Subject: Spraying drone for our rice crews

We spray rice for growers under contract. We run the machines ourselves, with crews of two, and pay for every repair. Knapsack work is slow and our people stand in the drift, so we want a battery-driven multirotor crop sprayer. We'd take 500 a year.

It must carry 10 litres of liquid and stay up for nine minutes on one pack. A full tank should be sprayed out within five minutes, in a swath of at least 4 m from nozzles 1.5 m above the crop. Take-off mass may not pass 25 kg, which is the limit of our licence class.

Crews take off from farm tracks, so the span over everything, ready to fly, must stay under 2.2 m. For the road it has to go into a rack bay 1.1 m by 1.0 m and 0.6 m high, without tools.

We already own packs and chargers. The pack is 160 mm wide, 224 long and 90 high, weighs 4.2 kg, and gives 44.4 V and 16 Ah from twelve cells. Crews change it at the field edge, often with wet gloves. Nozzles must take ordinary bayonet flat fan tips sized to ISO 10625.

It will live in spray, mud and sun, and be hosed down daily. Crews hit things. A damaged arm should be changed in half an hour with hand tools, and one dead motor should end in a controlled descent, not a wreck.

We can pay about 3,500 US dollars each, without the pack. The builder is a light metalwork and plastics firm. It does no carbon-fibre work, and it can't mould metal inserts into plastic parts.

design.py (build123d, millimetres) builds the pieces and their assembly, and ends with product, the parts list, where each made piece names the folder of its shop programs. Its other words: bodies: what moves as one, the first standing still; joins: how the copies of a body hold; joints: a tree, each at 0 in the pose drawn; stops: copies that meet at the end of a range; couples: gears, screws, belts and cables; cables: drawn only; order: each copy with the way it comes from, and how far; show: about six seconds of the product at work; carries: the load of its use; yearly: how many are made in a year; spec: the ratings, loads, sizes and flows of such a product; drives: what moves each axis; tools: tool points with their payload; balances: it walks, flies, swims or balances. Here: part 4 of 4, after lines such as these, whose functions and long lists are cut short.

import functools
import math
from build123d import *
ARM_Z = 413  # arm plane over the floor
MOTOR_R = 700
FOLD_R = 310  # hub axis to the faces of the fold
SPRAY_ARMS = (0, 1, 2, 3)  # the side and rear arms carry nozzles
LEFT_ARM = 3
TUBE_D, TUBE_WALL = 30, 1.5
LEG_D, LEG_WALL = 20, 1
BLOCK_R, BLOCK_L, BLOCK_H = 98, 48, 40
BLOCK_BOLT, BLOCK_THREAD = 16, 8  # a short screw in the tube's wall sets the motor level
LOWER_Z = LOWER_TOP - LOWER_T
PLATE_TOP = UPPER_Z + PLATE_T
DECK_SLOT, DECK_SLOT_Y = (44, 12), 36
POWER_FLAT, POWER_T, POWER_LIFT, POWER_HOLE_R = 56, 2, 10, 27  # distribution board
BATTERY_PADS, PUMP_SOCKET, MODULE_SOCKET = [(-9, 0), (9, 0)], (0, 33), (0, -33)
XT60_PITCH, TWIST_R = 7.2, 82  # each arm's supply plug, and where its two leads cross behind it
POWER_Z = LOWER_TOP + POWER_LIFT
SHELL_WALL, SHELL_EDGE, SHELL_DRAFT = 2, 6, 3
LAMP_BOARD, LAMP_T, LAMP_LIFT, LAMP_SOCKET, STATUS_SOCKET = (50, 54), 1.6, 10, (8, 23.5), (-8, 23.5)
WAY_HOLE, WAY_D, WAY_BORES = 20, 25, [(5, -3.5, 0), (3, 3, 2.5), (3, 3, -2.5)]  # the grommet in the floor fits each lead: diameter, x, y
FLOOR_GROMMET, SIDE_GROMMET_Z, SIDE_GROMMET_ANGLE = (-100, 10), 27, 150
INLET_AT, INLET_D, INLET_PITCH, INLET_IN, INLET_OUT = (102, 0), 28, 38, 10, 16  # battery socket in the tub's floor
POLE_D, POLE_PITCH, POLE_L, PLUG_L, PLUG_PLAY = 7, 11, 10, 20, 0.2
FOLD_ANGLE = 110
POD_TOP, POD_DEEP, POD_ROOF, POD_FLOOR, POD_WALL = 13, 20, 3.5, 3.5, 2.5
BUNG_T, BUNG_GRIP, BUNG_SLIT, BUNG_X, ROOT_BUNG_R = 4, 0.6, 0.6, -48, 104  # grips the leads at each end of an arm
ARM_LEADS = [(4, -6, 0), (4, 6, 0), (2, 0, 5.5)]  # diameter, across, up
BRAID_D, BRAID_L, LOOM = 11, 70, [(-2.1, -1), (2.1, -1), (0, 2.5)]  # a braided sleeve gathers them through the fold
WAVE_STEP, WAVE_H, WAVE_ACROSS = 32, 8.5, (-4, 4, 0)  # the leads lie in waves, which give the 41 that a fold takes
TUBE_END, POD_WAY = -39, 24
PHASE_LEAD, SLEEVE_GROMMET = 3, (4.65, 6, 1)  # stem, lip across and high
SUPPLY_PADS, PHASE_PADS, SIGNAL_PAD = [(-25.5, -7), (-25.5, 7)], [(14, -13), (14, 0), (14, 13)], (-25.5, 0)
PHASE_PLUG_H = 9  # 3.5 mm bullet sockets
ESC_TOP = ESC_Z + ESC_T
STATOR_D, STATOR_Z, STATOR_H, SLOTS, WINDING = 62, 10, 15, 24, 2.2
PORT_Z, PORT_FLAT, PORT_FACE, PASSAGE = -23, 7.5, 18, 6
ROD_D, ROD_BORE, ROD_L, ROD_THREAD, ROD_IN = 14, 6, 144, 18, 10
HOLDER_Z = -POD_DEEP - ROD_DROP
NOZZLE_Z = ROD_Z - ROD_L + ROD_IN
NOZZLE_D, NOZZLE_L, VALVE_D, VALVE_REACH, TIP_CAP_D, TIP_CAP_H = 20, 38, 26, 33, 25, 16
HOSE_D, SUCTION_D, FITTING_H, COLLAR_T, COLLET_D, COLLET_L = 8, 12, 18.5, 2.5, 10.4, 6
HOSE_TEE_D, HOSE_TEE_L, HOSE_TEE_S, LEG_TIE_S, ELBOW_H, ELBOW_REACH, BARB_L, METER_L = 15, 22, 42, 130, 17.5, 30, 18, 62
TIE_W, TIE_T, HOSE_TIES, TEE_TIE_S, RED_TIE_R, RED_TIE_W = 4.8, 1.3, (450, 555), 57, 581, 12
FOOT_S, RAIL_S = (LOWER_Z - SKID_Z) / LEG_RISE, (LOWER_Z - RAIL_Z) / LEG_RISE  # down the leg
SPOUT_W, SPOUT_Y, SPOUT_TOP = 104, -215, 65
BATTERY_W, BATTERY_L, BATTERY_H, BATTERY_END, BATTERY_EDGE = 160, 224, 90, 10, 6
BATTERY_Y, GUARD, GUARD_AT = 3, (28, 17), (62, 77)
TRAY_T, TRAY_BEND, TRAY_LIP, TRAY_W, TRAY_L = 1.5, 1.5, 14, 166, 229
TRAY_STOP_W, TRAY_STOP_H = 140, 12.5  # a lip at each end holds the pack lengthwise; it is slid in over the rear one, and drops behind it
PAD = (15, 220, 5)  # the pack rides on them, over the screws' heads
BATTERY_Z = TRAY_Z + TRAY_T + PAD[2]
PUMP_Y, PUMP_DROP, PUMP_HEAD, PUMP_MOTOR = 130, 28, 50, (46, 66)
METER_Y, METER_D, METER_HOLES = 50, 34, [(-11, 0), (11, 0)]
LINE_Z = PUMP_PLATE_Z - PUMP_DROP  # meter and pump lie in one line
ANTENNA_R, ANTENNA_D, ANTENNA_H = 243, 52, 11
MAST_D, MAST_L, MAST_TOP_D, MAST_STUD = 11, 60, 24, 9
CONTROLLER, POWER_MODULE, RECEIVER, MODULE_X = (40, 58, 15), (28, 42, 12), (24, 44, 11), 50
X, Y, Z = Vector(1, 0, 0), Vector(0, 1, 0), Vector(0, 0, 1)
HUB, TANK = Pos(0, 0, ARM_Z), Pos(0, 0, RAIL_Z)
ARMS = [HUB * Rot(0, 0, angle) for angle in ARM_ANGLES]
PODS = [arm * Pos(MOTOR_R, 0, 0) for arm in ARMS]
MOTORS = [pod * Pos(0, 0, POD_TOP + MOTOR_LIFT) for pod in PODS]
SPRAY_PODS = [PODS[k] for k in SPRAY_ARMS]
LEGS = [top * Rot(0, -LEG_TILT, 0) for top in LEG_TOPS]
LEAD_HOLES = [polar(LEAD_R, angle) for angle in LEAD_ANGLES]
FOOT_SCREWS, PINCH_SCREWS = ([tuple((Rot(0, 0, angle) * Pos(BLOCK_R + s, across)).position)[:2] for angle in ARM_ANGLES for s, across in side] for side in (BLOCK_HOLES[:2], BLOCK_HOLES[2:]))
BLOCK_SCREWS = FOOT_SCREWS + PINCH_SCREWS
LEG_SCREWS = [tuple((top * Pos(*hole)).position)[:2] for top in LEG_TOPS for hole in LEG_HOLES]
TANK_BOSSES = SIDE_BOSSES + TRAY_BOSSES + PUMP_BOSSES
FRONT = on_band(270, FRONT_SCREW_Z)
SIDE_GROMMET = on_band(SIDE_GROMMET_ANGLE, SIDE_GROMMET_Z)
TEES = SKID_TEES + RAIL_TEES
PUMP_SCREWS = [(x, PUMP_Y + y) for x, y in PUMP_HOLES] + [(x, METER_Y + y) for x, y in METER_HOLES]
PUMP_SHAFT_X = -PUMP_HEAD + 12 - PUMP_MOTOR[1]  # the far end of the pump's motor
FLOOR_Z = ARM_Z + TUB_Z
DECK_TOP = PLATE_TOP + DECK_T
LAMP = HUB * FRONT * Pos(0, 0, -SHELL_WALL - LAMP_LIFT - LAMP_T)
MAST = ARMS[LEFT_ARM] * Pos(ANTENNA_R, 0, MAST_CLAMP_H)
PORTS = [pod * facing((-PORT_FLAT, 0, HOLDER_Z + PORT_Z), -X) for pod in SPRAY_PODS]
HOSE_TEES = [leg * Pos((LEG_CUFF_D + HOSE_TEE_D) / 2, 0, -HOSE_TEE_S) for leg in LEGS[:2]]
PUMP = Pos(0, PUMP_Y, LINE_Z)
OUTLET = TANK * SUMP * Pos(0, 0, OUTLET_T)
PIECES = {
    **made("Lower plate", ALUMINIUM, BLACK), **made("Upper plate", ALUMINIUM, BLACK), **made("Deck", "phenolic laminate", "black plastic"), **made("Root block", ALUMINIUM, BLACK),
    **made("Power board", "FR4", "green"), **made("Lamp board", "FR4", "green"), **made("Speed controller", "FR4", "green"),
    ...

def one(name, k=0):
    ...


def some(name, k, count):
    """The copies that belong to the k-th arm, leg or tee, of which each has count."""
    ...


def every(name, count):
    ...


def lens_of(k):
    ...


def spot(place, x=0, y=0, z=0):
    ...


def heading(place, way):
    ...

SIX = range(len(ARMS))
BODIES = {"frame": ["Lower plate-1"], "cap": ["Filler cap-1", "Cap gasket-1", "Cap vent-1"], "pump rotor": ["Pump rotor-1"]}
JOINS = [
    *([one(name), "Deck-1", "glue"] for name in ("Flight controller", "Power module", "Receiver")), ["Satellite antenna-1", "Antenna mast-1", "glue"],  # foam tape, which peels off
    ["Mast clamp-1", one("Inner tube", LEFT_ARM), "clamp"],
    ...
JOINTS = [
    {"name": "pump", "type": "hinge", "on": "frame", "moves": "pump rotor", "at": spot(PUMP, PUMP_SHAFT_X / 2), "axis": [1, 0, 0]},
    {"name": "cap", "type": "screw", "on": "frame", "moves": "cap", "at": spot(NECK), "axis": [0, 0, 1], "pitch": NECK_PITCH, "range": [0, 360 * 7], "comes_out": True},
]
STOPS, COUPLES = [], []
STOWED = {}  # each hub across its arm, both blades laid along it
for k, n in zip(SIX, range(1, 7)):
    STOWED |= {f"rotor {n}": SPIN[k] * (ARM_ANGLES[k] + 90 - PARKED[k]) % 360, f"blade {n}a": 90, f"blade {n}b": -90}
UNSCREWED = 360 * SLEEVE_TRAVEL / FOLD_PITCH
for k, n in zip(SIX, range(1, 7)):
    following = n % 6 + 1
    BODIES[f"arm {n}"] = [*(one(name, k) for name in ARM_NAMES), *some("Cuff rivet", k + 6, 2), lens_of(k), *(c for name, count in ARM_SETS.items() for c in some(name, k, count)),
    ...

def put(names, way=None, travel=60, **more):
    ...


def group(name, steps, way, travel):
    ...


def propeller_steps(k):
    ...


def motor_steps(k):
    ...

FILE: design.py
def bench_steps(k):
    """An arm, built aside. Its loom, soldered to the speed controller, is drawn through the tubes with its plugs on, and the bungs go round it.
    The motor's plugs go in while the board hangs open to view; the base is only a cover."""
    out, inward = heading(ARMS[k], X), heading(ARMS[k], -X)

    def rivets(pair):
        return [put(name, heading(ARMS[k], way), 15) for name, way in zip(some("Cuff rivet", pair, 2), (Y, -Y))]

    return [put(one("Fold barrel", k)), put(one("Fold socket", k), out, 30), put(one("Fold pin", k), Z, 40),
            *group(f"sleeve {k + 1}", [put(one("Lock sleeve", k)), put(one("Drag ring", k), out, 15)], out, 110),
            put(one("Inner tube", k), inward, 60), *rivets(k), put(one("Outer tube", k), out, 80), *rivets(k + 6), put(one("Lead bung", k), out, 20), put(one("Lead bung", k + 6), inward, 15),
            *group(f"motor {k + 1}", motor_steps(k), Z, 40),
            put(one("Speed controller", k), -Z, 20), put(some("Controller screw", k, 4), -Z, 20), put(one("Pod gasket", k), -Z, 30), put(some("Gasket spacer", k, 2), -Z, 20),
            *group(f"pod {k + 1}", [put(one("Pod base", k)), put(lens_of(k), -Z, 15), put(one("Heat sink", k), Z, 30), put(one("Heat pad", k), Z, 30)], -Z, 40),
            put(some("Clamp screw", k, 4), Z, 25), put(some("Nose screw", k, 2), -Z, 50),
            *([put("Mast clamp-1", inward, 160), put("Mast screw-1", heading(ARMS[k], Y), 25), put("Antenna mast-1", Z, 20), put("Satellite antenna-1", Z, 20)] if k == LEFT_ARM else [])]


def arm_steps(k):
    out = heading(ARMS[k], X)
    steps = [put(one("Arm collar", k), out, 30), *group(f"arm {k + 1}", bench_steps(k), out, 80), put(one("Root bolt", k), Z, 20), put(some("Pinch screw", k, 2), Z, 45)]
    if k in SPRAY_ARMS:
        steps += [put(one("Rod holder", k), -Z, 20), put(some("Holder screw", k, 4), -Z, 20), put([one("Push fitting", k), one("Fitting collar", k)], heading(ARMS[k], -X), 20),
                  *group(f"rod {k + 1}", [put(one("Drop rod", k)), put(one("Rod nut", 2 * k), Z, 20), put(one("Rod nut", 2 * k + 1), -Z, 20)], -Z, 20),
                  put([one("Nozzle body", k), one("Nozzle cap", k)], -Z, 20), put(some("Arm tie", k, len(HOSE_TIES)), in_place="tied")]
    return steps


def tee_steps(i):
    front, back = heading(TEES[i], Z), heading(TEES[i], -Z)
    return [put(one("Tee back", i), back, 25), put(one("Tee front", i), front, 25), put(some("Tee screw", i, 2), front, 20)]


def shell_screws(k, count, way):
    return [put(some(name, k, count), way, 20) for name in ("Sealing washer", "Shell screw")]


TUB_STEPS = [
    put("Tub-1"), put("Rim seal-1", -Z, 110), put(["Status tape-1", "Night tape-1"], heading(FRONT, Z), 10), put(["Status window-1", "Night window-1"], heading(FRONT, Z), 10),
    put("Side grommet-1", heading(SIDE_GROMMET, Z), 15), put("Floor grommet-1", -Z, 15),
    put("Board standoff-5", heading(FRONT, -Z), 20), *shell_screws(14, 1, heading(FRONT, Z)), put("Lamp board-1", heading(FRONT, -Z), 20), put("Board screw-9", heading(FRONT, -Z), 15),
    put("Battery socket-1", Z, 30), *shell_screws(6, 2, -Z)]
BOSS_WAYS = [heading(place, Z) for place in TANK_BOSSES]
TANK_STEPS = [
    put("Tank-1"), *(put([one("Tank boss", i), one("Insert", i)], way, 25) for i, way in enumerate(BOSS_WAYS)), put("Tank neck-1", Z, 15), put("Outlet boss-1", -Z, 15), put("Outlet elbow-1", -Z, 15),
    *group("pump", [put("Pump plate-1"), put(["Pump-1", "Pump rotor-1"], -Z, 20), put("Flow meter-1", -Z, 20), put(every("Pump screw", len(PUMP_SCREWS)), Z, 20), put(["Pump tee-1", *every("Pump tee collar", 2)], Y, 20)], -Z, 30),
    put(some("Boss screw", 1, 4), -Z, 20), put("Battery tray-1", Z, 40), put(some("Boss screw", 0, 4), Z, 20), put(every("Battery pad", 2), Z, 30)]

ORDER = [
    put("Lower plate-1"), put(every("Root block", 6), Z, 20), put(some("Block screw", 0, len(BLOCK_SCREWS)), -Z, 20), put(every("Post", 6), Z, 20), put(every("Tub standoff", 6), -Z, 20),
    put(every("Board standoff", 4), Z, 20), put(some("Board screw", 0, 4), -Z, 20), put("Power board-1", Z, 50), put(some("Board screw", 1, 4), Z, 20),
    *group("tub", TUB_STEPS, -Z, 110), *shell_screws(1, 6, -Z),
    *(put(one(name, i), heading(place, -Z), 60) for name in ("Leg socket", "Leg boot") for i, place in enumerate(LEGS)), put(every("Leg screw", len(LEG_SCREWS)), Z, 20),
    *group("upper plate", [put("Upper plate-1"), put(every("Canopy standoff", 6), Z, 20), put(every("Standoff screw", 6), -Z, 20)], Z, 40),
    put(some("Block screw", 2, len(FOOT_SCREWS)), Z, 20), put(every("Post screw", 2), Z, 20),
    *(step for i, place in enumerate(LEGS) for step in (put(one("Leg", i), heading(place, -Z), 50), put(one("Leg bolt", i), heading(place, Y), 35), put(one("Leg nut", i), heading(place, -Y), 10))),
    put(every("Skid", 2), -Z, 30), put("Tank rail-1", X, 30), put("Tank rail-2", -X, 30), *(step for i in range(len(TEES)) for step in tee_steps(i)),
    put(some("Skid foot", 0, 2), -Y, 50), put(some("Skid foot", 1, 2), Y, 50),
    *(step for k in SIX for step in arm_steps(k)), put("Marker tie-1", in_place="tied"),
    put("Deck-1", Z, 50), put(every("Deck screw", 4), Z, 20),  # once the arms are plugged into the power board
    put(some("Saddle", 0, 2), -X, 20), put(some("Saddle", 1, 2), X, 20), *group("tank", TANK_STEPS, -Z, 320),
    *(put(some(name, i, 2), way, 45) for name in ("Rail sleeve", "Tank bolt") for i, way in enumerate((X, -X))),
    *(put([one("Hose tee", i), *some("Tee collar", i, 3)], heading(LEGS[i], X), 20) for i in range(2)), put([*every("Tee tie", 2), *every("Leg tie", 2)], in_place="tied"),
    *group("strainer", [put("Strainer-1"), put("Strainer mesh-1", Z, 60)], Z, 55),
    *group("cap", [put("Filler cap-1"), put("Cap gasket-1", -Z, 25), put("Cap vent-1", -Z, 25)], Z, 25),
    put(["Flight controller-1", "Power module-1", "Receiver-1"], Z, 40), put("Canopy-1", Z, 60), *shell_screws(0, 6, Z),
    put(["Battery-1", "Battery face-1", *every("Battery guard", 2)], path=[[0, 0, TRAY_STOP_H - TRAY_T - PAD[2] + 1], [0, 300, 0]]), put(every("Battery strap", 2), in_place="tied"), put("Battery plug-1", -Z, 20),
    *(step for k in SIX for step in (*group(f"propeller {k + 1}", propeller_steps(k), Z, 30), put(some("Hub screw", k, 2), Z, 30))),
]


# ================================================================ Product: leads and hoses
WORLD = Location()


def run(body, place, *rows):
    """Points of a cable on one body: each row is a point and a direction in the frame given."""
    return [[body, spot(place, *point), heading(place, Vector(way).normalized())] for point, way in rows]


def cable(d, finish, *runs):
    return {"d": d, "finish": finish, "through": [point for part in runs for point in part]}


RED, BLACK_LEAD, HOSE = "red rubber", "black rubber", "#e6dcc8 plastic"
POWER_TOP = POWER_Z + POWER_T


def arm_leads(k):
    arm, body, leads = ARMS[k], f"arm {k + 1}", []

    def waves(start, count, y):
        return [((start + WAVE_STEP * i, y, WAVE_H * (-1) ** i), X) for i in range(1, count + 1)]

    def through_fold(y=0, z=0):
        return [*run("frame", arm, ((FOLD_R - BRAID_L / 2, y, z), X)), *run(body, arm, ((FOLD_R + BRAID_L / 2, y, z), X))]

    def along(lead):
        (_, y, z), root = ARM_LEADS[lead], BLOCK_R + BLOCK_BOLT
        return [*run("frame", arm, ((BLOCK_R, y, z), X), ((root, y, z), X), *waves(root, 4, WAVE_ACROSS[lead])), *through_fold(*LOOM[lead]),
                *run(body, arm, *waves(FOLD_R + BRAID_L / 2, 8, WAVE_ACROSS[lead])), *run(body, PODS[k], ((BUNG_X - BUNG_T, y, z), X), ((TUBE_END + 1, y, z), X))]

    # The XT60's plus pin and the speed controller's plus pad lie on opposite sides of the arm, so the pair takes half a twist
    for lead, (finish, pole, pad) in enumerate(zip((RED, BLACK_LEAD), (1, -1), SUPPLY_PADS)):
        d, z = ARM_LEADS[lead][0], POWER_TOP + 4 - ARM_Z
        twist = run("frame", arm, ((POWER_FLAT, pole * XT60_PITCH / 2, z), X), ((TWIST_R, 0, (z + pole * (d + 1)) / 2), (1, -0.4 * pole, 0.1)))
        leads.append(cable(d, finish, twist, along(lead), run(body, PODS[k], ((*pad, ESC_TOP), -Z))))
    end = 1 if k in (0, 1, 2) else -1  # the controller's nearer end
    across = (12, 8, -8, -12, -6, 6)[k]
    leads.append(cable(ARM_LEADS[2][0], "white rubber",
                       run("frame", WORLD, ((across, end * (CONTROLLER[1] / 2 - 3), DECK_TOP + CONTROLLER[2] / 2), end * Y), ((across, end * DECK_SLOT_Y, PLATE_TOP), -Z)),
                       run("frame", arm, ((BLOCK_R - 28, 0, 9), X)), along(2), run(body, PODS[k], ((*SIGNAL_PAD, ESC_TOP), -Z))))
    for pad, hole in zip(PHASE_PADS, LEAD_HOLES):
        leads.append(cable(PHASE_LEAD, BLACK_LEAD, run(body, PODS[k], ((*pad, ESC_TOP), Z), ((*pad, ESC_TOP + PHASE_PLUG_H), Z), ((*hole, POD_TOP - POD_ROOF + 1), (1, 0, 2))),
                           run(body, MOTORS[k], ((*hole, 0), Z), ((*hole, STATOR_Z - WINDING), Z))))
    return [*leads, cable(BRAID_D, "black fabric", through_fold())]


def arm_hose(k, *start):
    """From a tee on a front leg, under the arm and round its fold, to the rod."""
    under, body = -(TUBE_D + HOSE_D) / 2, f"arm {k + 1}"
    return cable(HOSE_D, HOSE, *start, run("frame", ARMS[k], ((FOLD_R - 70, 0, under - 22), X)), run(body, ARMS[k], ((FOLD_R + 70, 0, under - 14), (1, 0, 0.15)), ((HOSE_TIES[0], 0, under), X), ((RED_TIE_R, 0, under), X)),
                 run(body, PODS[k], ((-PORT_FLAT - FITTING_H - COLLAR_T, 0, HOLDER_Z + PORT_Z), X), ((-PORT_FLAT - 3, 0, HOLDER_Z + PORT_Z), X)))


def side_hoses(i):
    """The right (0) or left (1) side: pump to tee, and tee to the side and rear arms."""
    s, tee, leg = 1 - 2 * i, HOSE_TEES[i], LEGS[i]
    mouth, tee_y, beside = HOSE_TEE_L + COLLAR_T, PUMP_Y + PUMP_HEAD / 2 + HOSE_TEE_L, (LEG_D + HOSE_D) / 2
    feed = cable(HOSE_D, HOSE, run("frame", WORLD, ((s * 8, tee_y, LINE_Z), s * X), ((s * mouth, tee_y, LINE_Z), s * X), ((s * 118, 128, 112), (s * 0.5, -1, 0.35)), ((s * 160, 0, 135), (s * 0.35, -1, 0.1)), ((s * 212, -92, 160), (s * 0.3, -1, 0.5))),
                 run("frame", leg, ((beside + 6, 0, -RAIL_S), Z), ((beside, 0, -LEG_TIE_S), Z)), run("frame", tee, ((0, 0, -mouth), Z), ((0, 0, -8), Z)))
    side = arm_hose((0, 3)[i], run("frame", tee, ((0, s * 8, 0), s * Y), ((0, s * mouth, 0), s * Y)))
    rear = arm_hose((1, 2)[i], run("frame", tee, ((0, -s * 8, 0), -s * Y), ((0, -s * mouth, 0), -s * Y)),
                    run("frame", WORLD, ((s * 112, -118, 335), (-s * 0.2, 0, -1)), ((s * 108, -75, 305), Y), ((s * 124, 0, 312), (0, 1, 0.1)), ((s * 102, 85, 335), (-s * 0.1, 1, 0.2)), ((s * 102, 160, 360), (s * 0.3, 1, 0.25))))
    return [feed, side, rear]


def battery_leads(finish, side):
    pole, back = side * POLE_PITCH / 2, BATTERY_Y + BATTERY_L / 2
    x, y = INLET_AT
    pad = BATTERY_PADS[side > 0]
    return [cable(7, finish, run("frame", WORLD, ((50 + 2 * pole, back, BATTERY_Z + 60), Y), ((78 + pole, back + 30 - pole, BATTERY_Z + 50), X), ((x - pole, back - 10, BATTERY_Z + 40), -Y), ((x, y + 40, BATTERY_Z + 36 + pole), -Y), ((x, y + pole, FLOOR_Z - INLET_OUT - PLUG_L + SHELL_WALL), Z))),
            cable(7, finish, run("frame", WORLD, ((x - 6, y + pole, FLOOR_Z + SHELL_WALL + INLET_IN), (-1, 0, 0.3)), ((55, 1.6 * pole, FLOOR_Z + 12), -X), ((pad[0] + 24, pad[1] + pole, FLOOR_Z + 10), -X), ((*pad, LOWER_Z + 3), Z), ((*pad, POWER_Z), Z)))]


def down_to_pump(lead):
    """Through the tub's floor and down the back of the tank."""
    _, dx, dy = WAY_BORES[lead]
    x, y = FLOOR_GROMMET[0] + dx, FLOOR_GROMMET[1] + dy
    return run("frame", WORLD, ((x, y, FLOOR_Z + 6), -Z), ((x, y, FLOOR_Z - 6), -Z), ((x + dy, 70, 300), (0, 1, -0.4)), ((x + dy, 172, 250), (0, 0.1, -1)), ((x + dy, 168, 165), (0, -0.2, -1)))


MODULE_Z, PUMP_END = DECK_TOP + POWER_MODULE[2] / 2, PUMP_SHAFT_X + 10
# Supply rails
#   44.4 V, 85 A hovering loaded and 230 A for seconds at full throttle: battery with its own cut-out, keyed and latched plug and socket (the isolator), 8 AWG leads, power board.
#   From the power board: each speed controller by an XT60 plug and two 12 AWG leads (40 A peak); the pump (1.5 A) and the power module (1 A) by fuses and XT30 plugs.
#   12 V, 1 A: power module to the lamp board, whose lamps the flight controller switches by a five-core lead.
#   5 V, 3 A: power module to the flight controller, which feeds the receiver, the antenna and the flow meter.
#   Each motor: three phase leads with bullet plugs into its speed controller, which limits them to 40 A and stops a stalled rotor.
#   A white twin lead brings its command from the flight controller, and takes speed, current and temperature back.
#   The pump has its own driver and takes its command from the flight controller. A stick command disarms all drives; pulling the plug cuts them.
# The plugs on the leads and the clips on the three hose barbs aren't drawn
CABLES = [
    *(lead for k in SIX for lead in arm_leads(k)), *battery_leads(RED, -1), *battery_leads(BLACK_LEAD, 1),
    cable(4, BLACK_LEAD, run("frame", WORLD, ((*MODULE_SOCKET, POWER_TOP + 8), Z), ((0, -DECK_SLOT_Y, PLATE_TOP), Z), ((22, -50, MODULE_Z + 10), X), ((MODULE_X, -40, MODULE_Z + 2), (0.2, 1, -0.2)), ((MODULE_X, 3 - POWER_MODULE[1] / 2, MODULE_Z), Y))),
    cable(3, BLACK_LEAD, run("frame", WORLD, ((MODULE_X, POWER_MODULE[1] / 2 - 3, MODULE_Z), Y), ((30, 48, MODULE_Z + 4), -X), ((10, CONTROLLER[1] / 2 - 3, MODULE_Z + 2), -Y))),
    cable(2, BLACK_LEAD, run("frame", WORLD, ((-MODULE_X, RECEIVER[1] / 2 - 3, MODULE_Z), Y), ((-30, 48, MODULE_Z + 4), X), ((-10, CONTROLLER[1] / 2 - 3, MODULE_Z + 2), -Y))),
    cable(3, BLACK_LEAD, run("frame", WORLD, ((MODULE_X + 7, 3 - POWER_MODULE[1] / 2, MODULE_Z), -Y), ((24, -105, MODULE_Z + 8), (-0.3, -1, 0.2))),
          run("frame", LAMP, ((LAMP_SOCKET[0], LAMP_BOARD[1] / 2 + 5, LAMP_T + 2), -Y), ((*LAMP_SOCKET, LAMP_T + 2), -Y))),
    cable(3, BLACK_LEAD, run("frame", WORLD, ((4, 3 - CONTROLLER[1] / 2, MODULE_Z + 2), -Y), ((-6, -105, MODULE_Z + 8), (0, -1, 0.2))),
          run("frame", LAMP, ((STATUS_SOCKET[0], LAMP_BOARD[1] / 2 + 5, LAMP_T + 2), -Y), ((*STATUS_SOCKET, LAMP_T + 2), -Y))),
    cable(3, BLACK_LEAD, run("frame", MAST, ((-ANTENNA_D / 2 + 1, 0, MAST_L + 4), -X), ((-ANTENNA_D / 2 - 10, 0, MAST_L - 10), -Z), ((-14, -8, 10), -Z), ((-35, -28, -4), (-1, -0.8, 0))),
          run("frame", HUB * SIDE_GROMMET, ((0, 0, 6), -Z), ((0, 0, -8), -Z)), run("frame", WORLD, ((-70, 66, MODULE_Z + 4), (1, 0, 0)), ((0, CONTROLLER[1] / 2 - 3, MODULE_Z + 2), -Y))),
    cable(5, BLACK_LEAD, run("frame", WORLD, ((*PUMP_SOCKET, POWER_TOP + 8), Z), ((-22, 36, POWER_TOP + 22), -X), ((-72, 12, LOWER_Z + 4), (-0.2, 0, -1))), down_to_pump(0), run("frame", PUMP, ((PUMP_END, 8, PUMP_MOTOR[0] / 2 - 4), (0, -0.4, -1)))),
    cable(3, BLACK_LEAD, run("frame", WORLD, ((-4, 3 - CONTROLLER[1] / 2, MODULE_Z + 2), -Y), ((-16, -DECK_SLOT_Y, PLATE_TOP), -Z), ((-45, -18, ARM_Z + 12), (-1, 0.3, -0.1)), ((-70, -10, LOWER_Z + 4), -Z)), down_to_pump(1),
          run("frame", PUMP, ((PUMP_END + 10, 8, PUMP_MOTOR[0] / 2 - 4), (0, -0.4, -1)))),
    cable(3, BLACK_LEAD, run("frame", WORLD, ((0, 3 - CONTROLLER[1] / 2, MODULE_Z + 2), -Y), ((-10, -DECK_SLOT_Y - 2, PLATE_TOP), -Z), ((-45, -22, ARM_Z + 9), (-1, 0.3, -0.1)), ((-76, -12, LOWER_Z + 4), -Z)), down_to_pump(2),
          run("frame", WORLD, ((-88, 128, 122), (0, -1, -0.3)), ((-60, 62, LINE_Z + 12), (1, -0.4, 0)), ((-METER_D / 2, METER_Y, LINE_Z + 12), X))),
    cable(SUCTION_D, HOSE, run("frame", OUTLET, ((0, -8, ELBOW_H), -Y), ((0, -ELBOW_REACH, ELBOW_H), -Y)), run("frame", WORLD, ((0, METER_Y - METER_L / 2, LINE_Z), Y), ((0, METER_Y - METER_D / 2 - 3, LINE_Z), Y))),
    cable(SUCTION_D, HOSE, run("frame", WORLD, ((0, METER_Y + METER_D / 2 + 3, LINE_Z), Y), ((0, PUMP_Y - PUMP_HEAD / 2, LINE_Z), Y))),
    *side_hoses(0), *side_hoses(1),
    cable(5, "#c4233c rubber", run(f"arm {LEFT_ARM + 1}", PODS[LEFT_ARM], ((RED_TIE_R - MOTOR_R, 5, -TUBE_D / 2 - HOSE_D), (1, 0, -1)), ((-60, 7, -68), (1, 0, -0.6)), ((-ROD_D / 2 - 2, 0, -100), (1, 0, -0.6)))),  # the red marker cord
]

FLYING = {**{f"rotor {k + 1}": 1800 for k in SIX}, "pump": 1800}
product = {
    "name": "Six-rotor crop spraying drone, 10 litres",
    "yearly": 500,
    "pieces": PIECES,
    "bodies": BODIES,
    "joins": JOINS,
    "joints": JOINTS,
    "stops": STOPS,
    "couples": COUPLES,
    # 160 KV gives 0.06 N m an ampere: 25 A steady, 40 A peak. A rotor hovers loaded on 1.2 N m at 4,500 rpm, and lifts 78 N on 2.1 N m at 6,000.
    "drives": [*({"joint": f"rotor {k + 1}", "by": [one("Stator", k), one("Magnet ring", k)], "rated": 1.45, "peak": 2.35, "speed": 36000, "brake": False} for k in SIX),
               {"joint": "pump", "by": ["Pump-1", "Pump rotor-1"], "rated": 0.15, "peak": 0.3, "speed": 18000, "brake": False}],
    "tools": [{"on": "Tank-1", "at": spot(TANK, 0, -15, -14), "payload_kg": 10}],
    "balances": True,
    "cables": CABLES,
    "order": ORDER,
    "carries": [{"on": ["Tank-1"], "newtons": 100}],
    "show": [
        {"move": FLYING, "seconds": 3, "steady": True},
        {"move": {name: value + FLYING.get(name, 0) for name, value in STOWED.items()}, "seconds": 1},
        {"move": {f"lock {k + 1}.turn": UNSCREWED for k in SIX}, "seconds": 0.7},
        {"move": {f"fold {k + 1}": FOLD_ANGLE for k in SIX}, "seconds": 1.3},
        {"move": {f"fold {k + 1}": 0 for k in SIX}, "seconds": 1},
    ],
    "spec": {
        "grams": 14600,
        "volts": 44.4, "watts": 3800, "run_hours": 0.15,
        "flows": [{"of": "water", "bar": 0.02, "in": spot(TANK, 0, SPOUT_Y, 0), "out": spot(OUTLET, 0, 2 - ELBOW_REACH, ELBOW_H), "bore": 8},
                  *({"of": "water", "bar": 3.5, "in": spot(port, z=FITTING_H), "out": spot(pod, z=NOZZLE_Z - NOZZLE_L - TIP_CAP_H - 4), "bore": 1} for port, pod in zip(PORTS, SPRAY_PODS))],
        "loads": [{"on": "Motor base-1", "newtons": 100, "way": [0, 0, 1], "at": spot(MOTORS[0])}],
    },
}
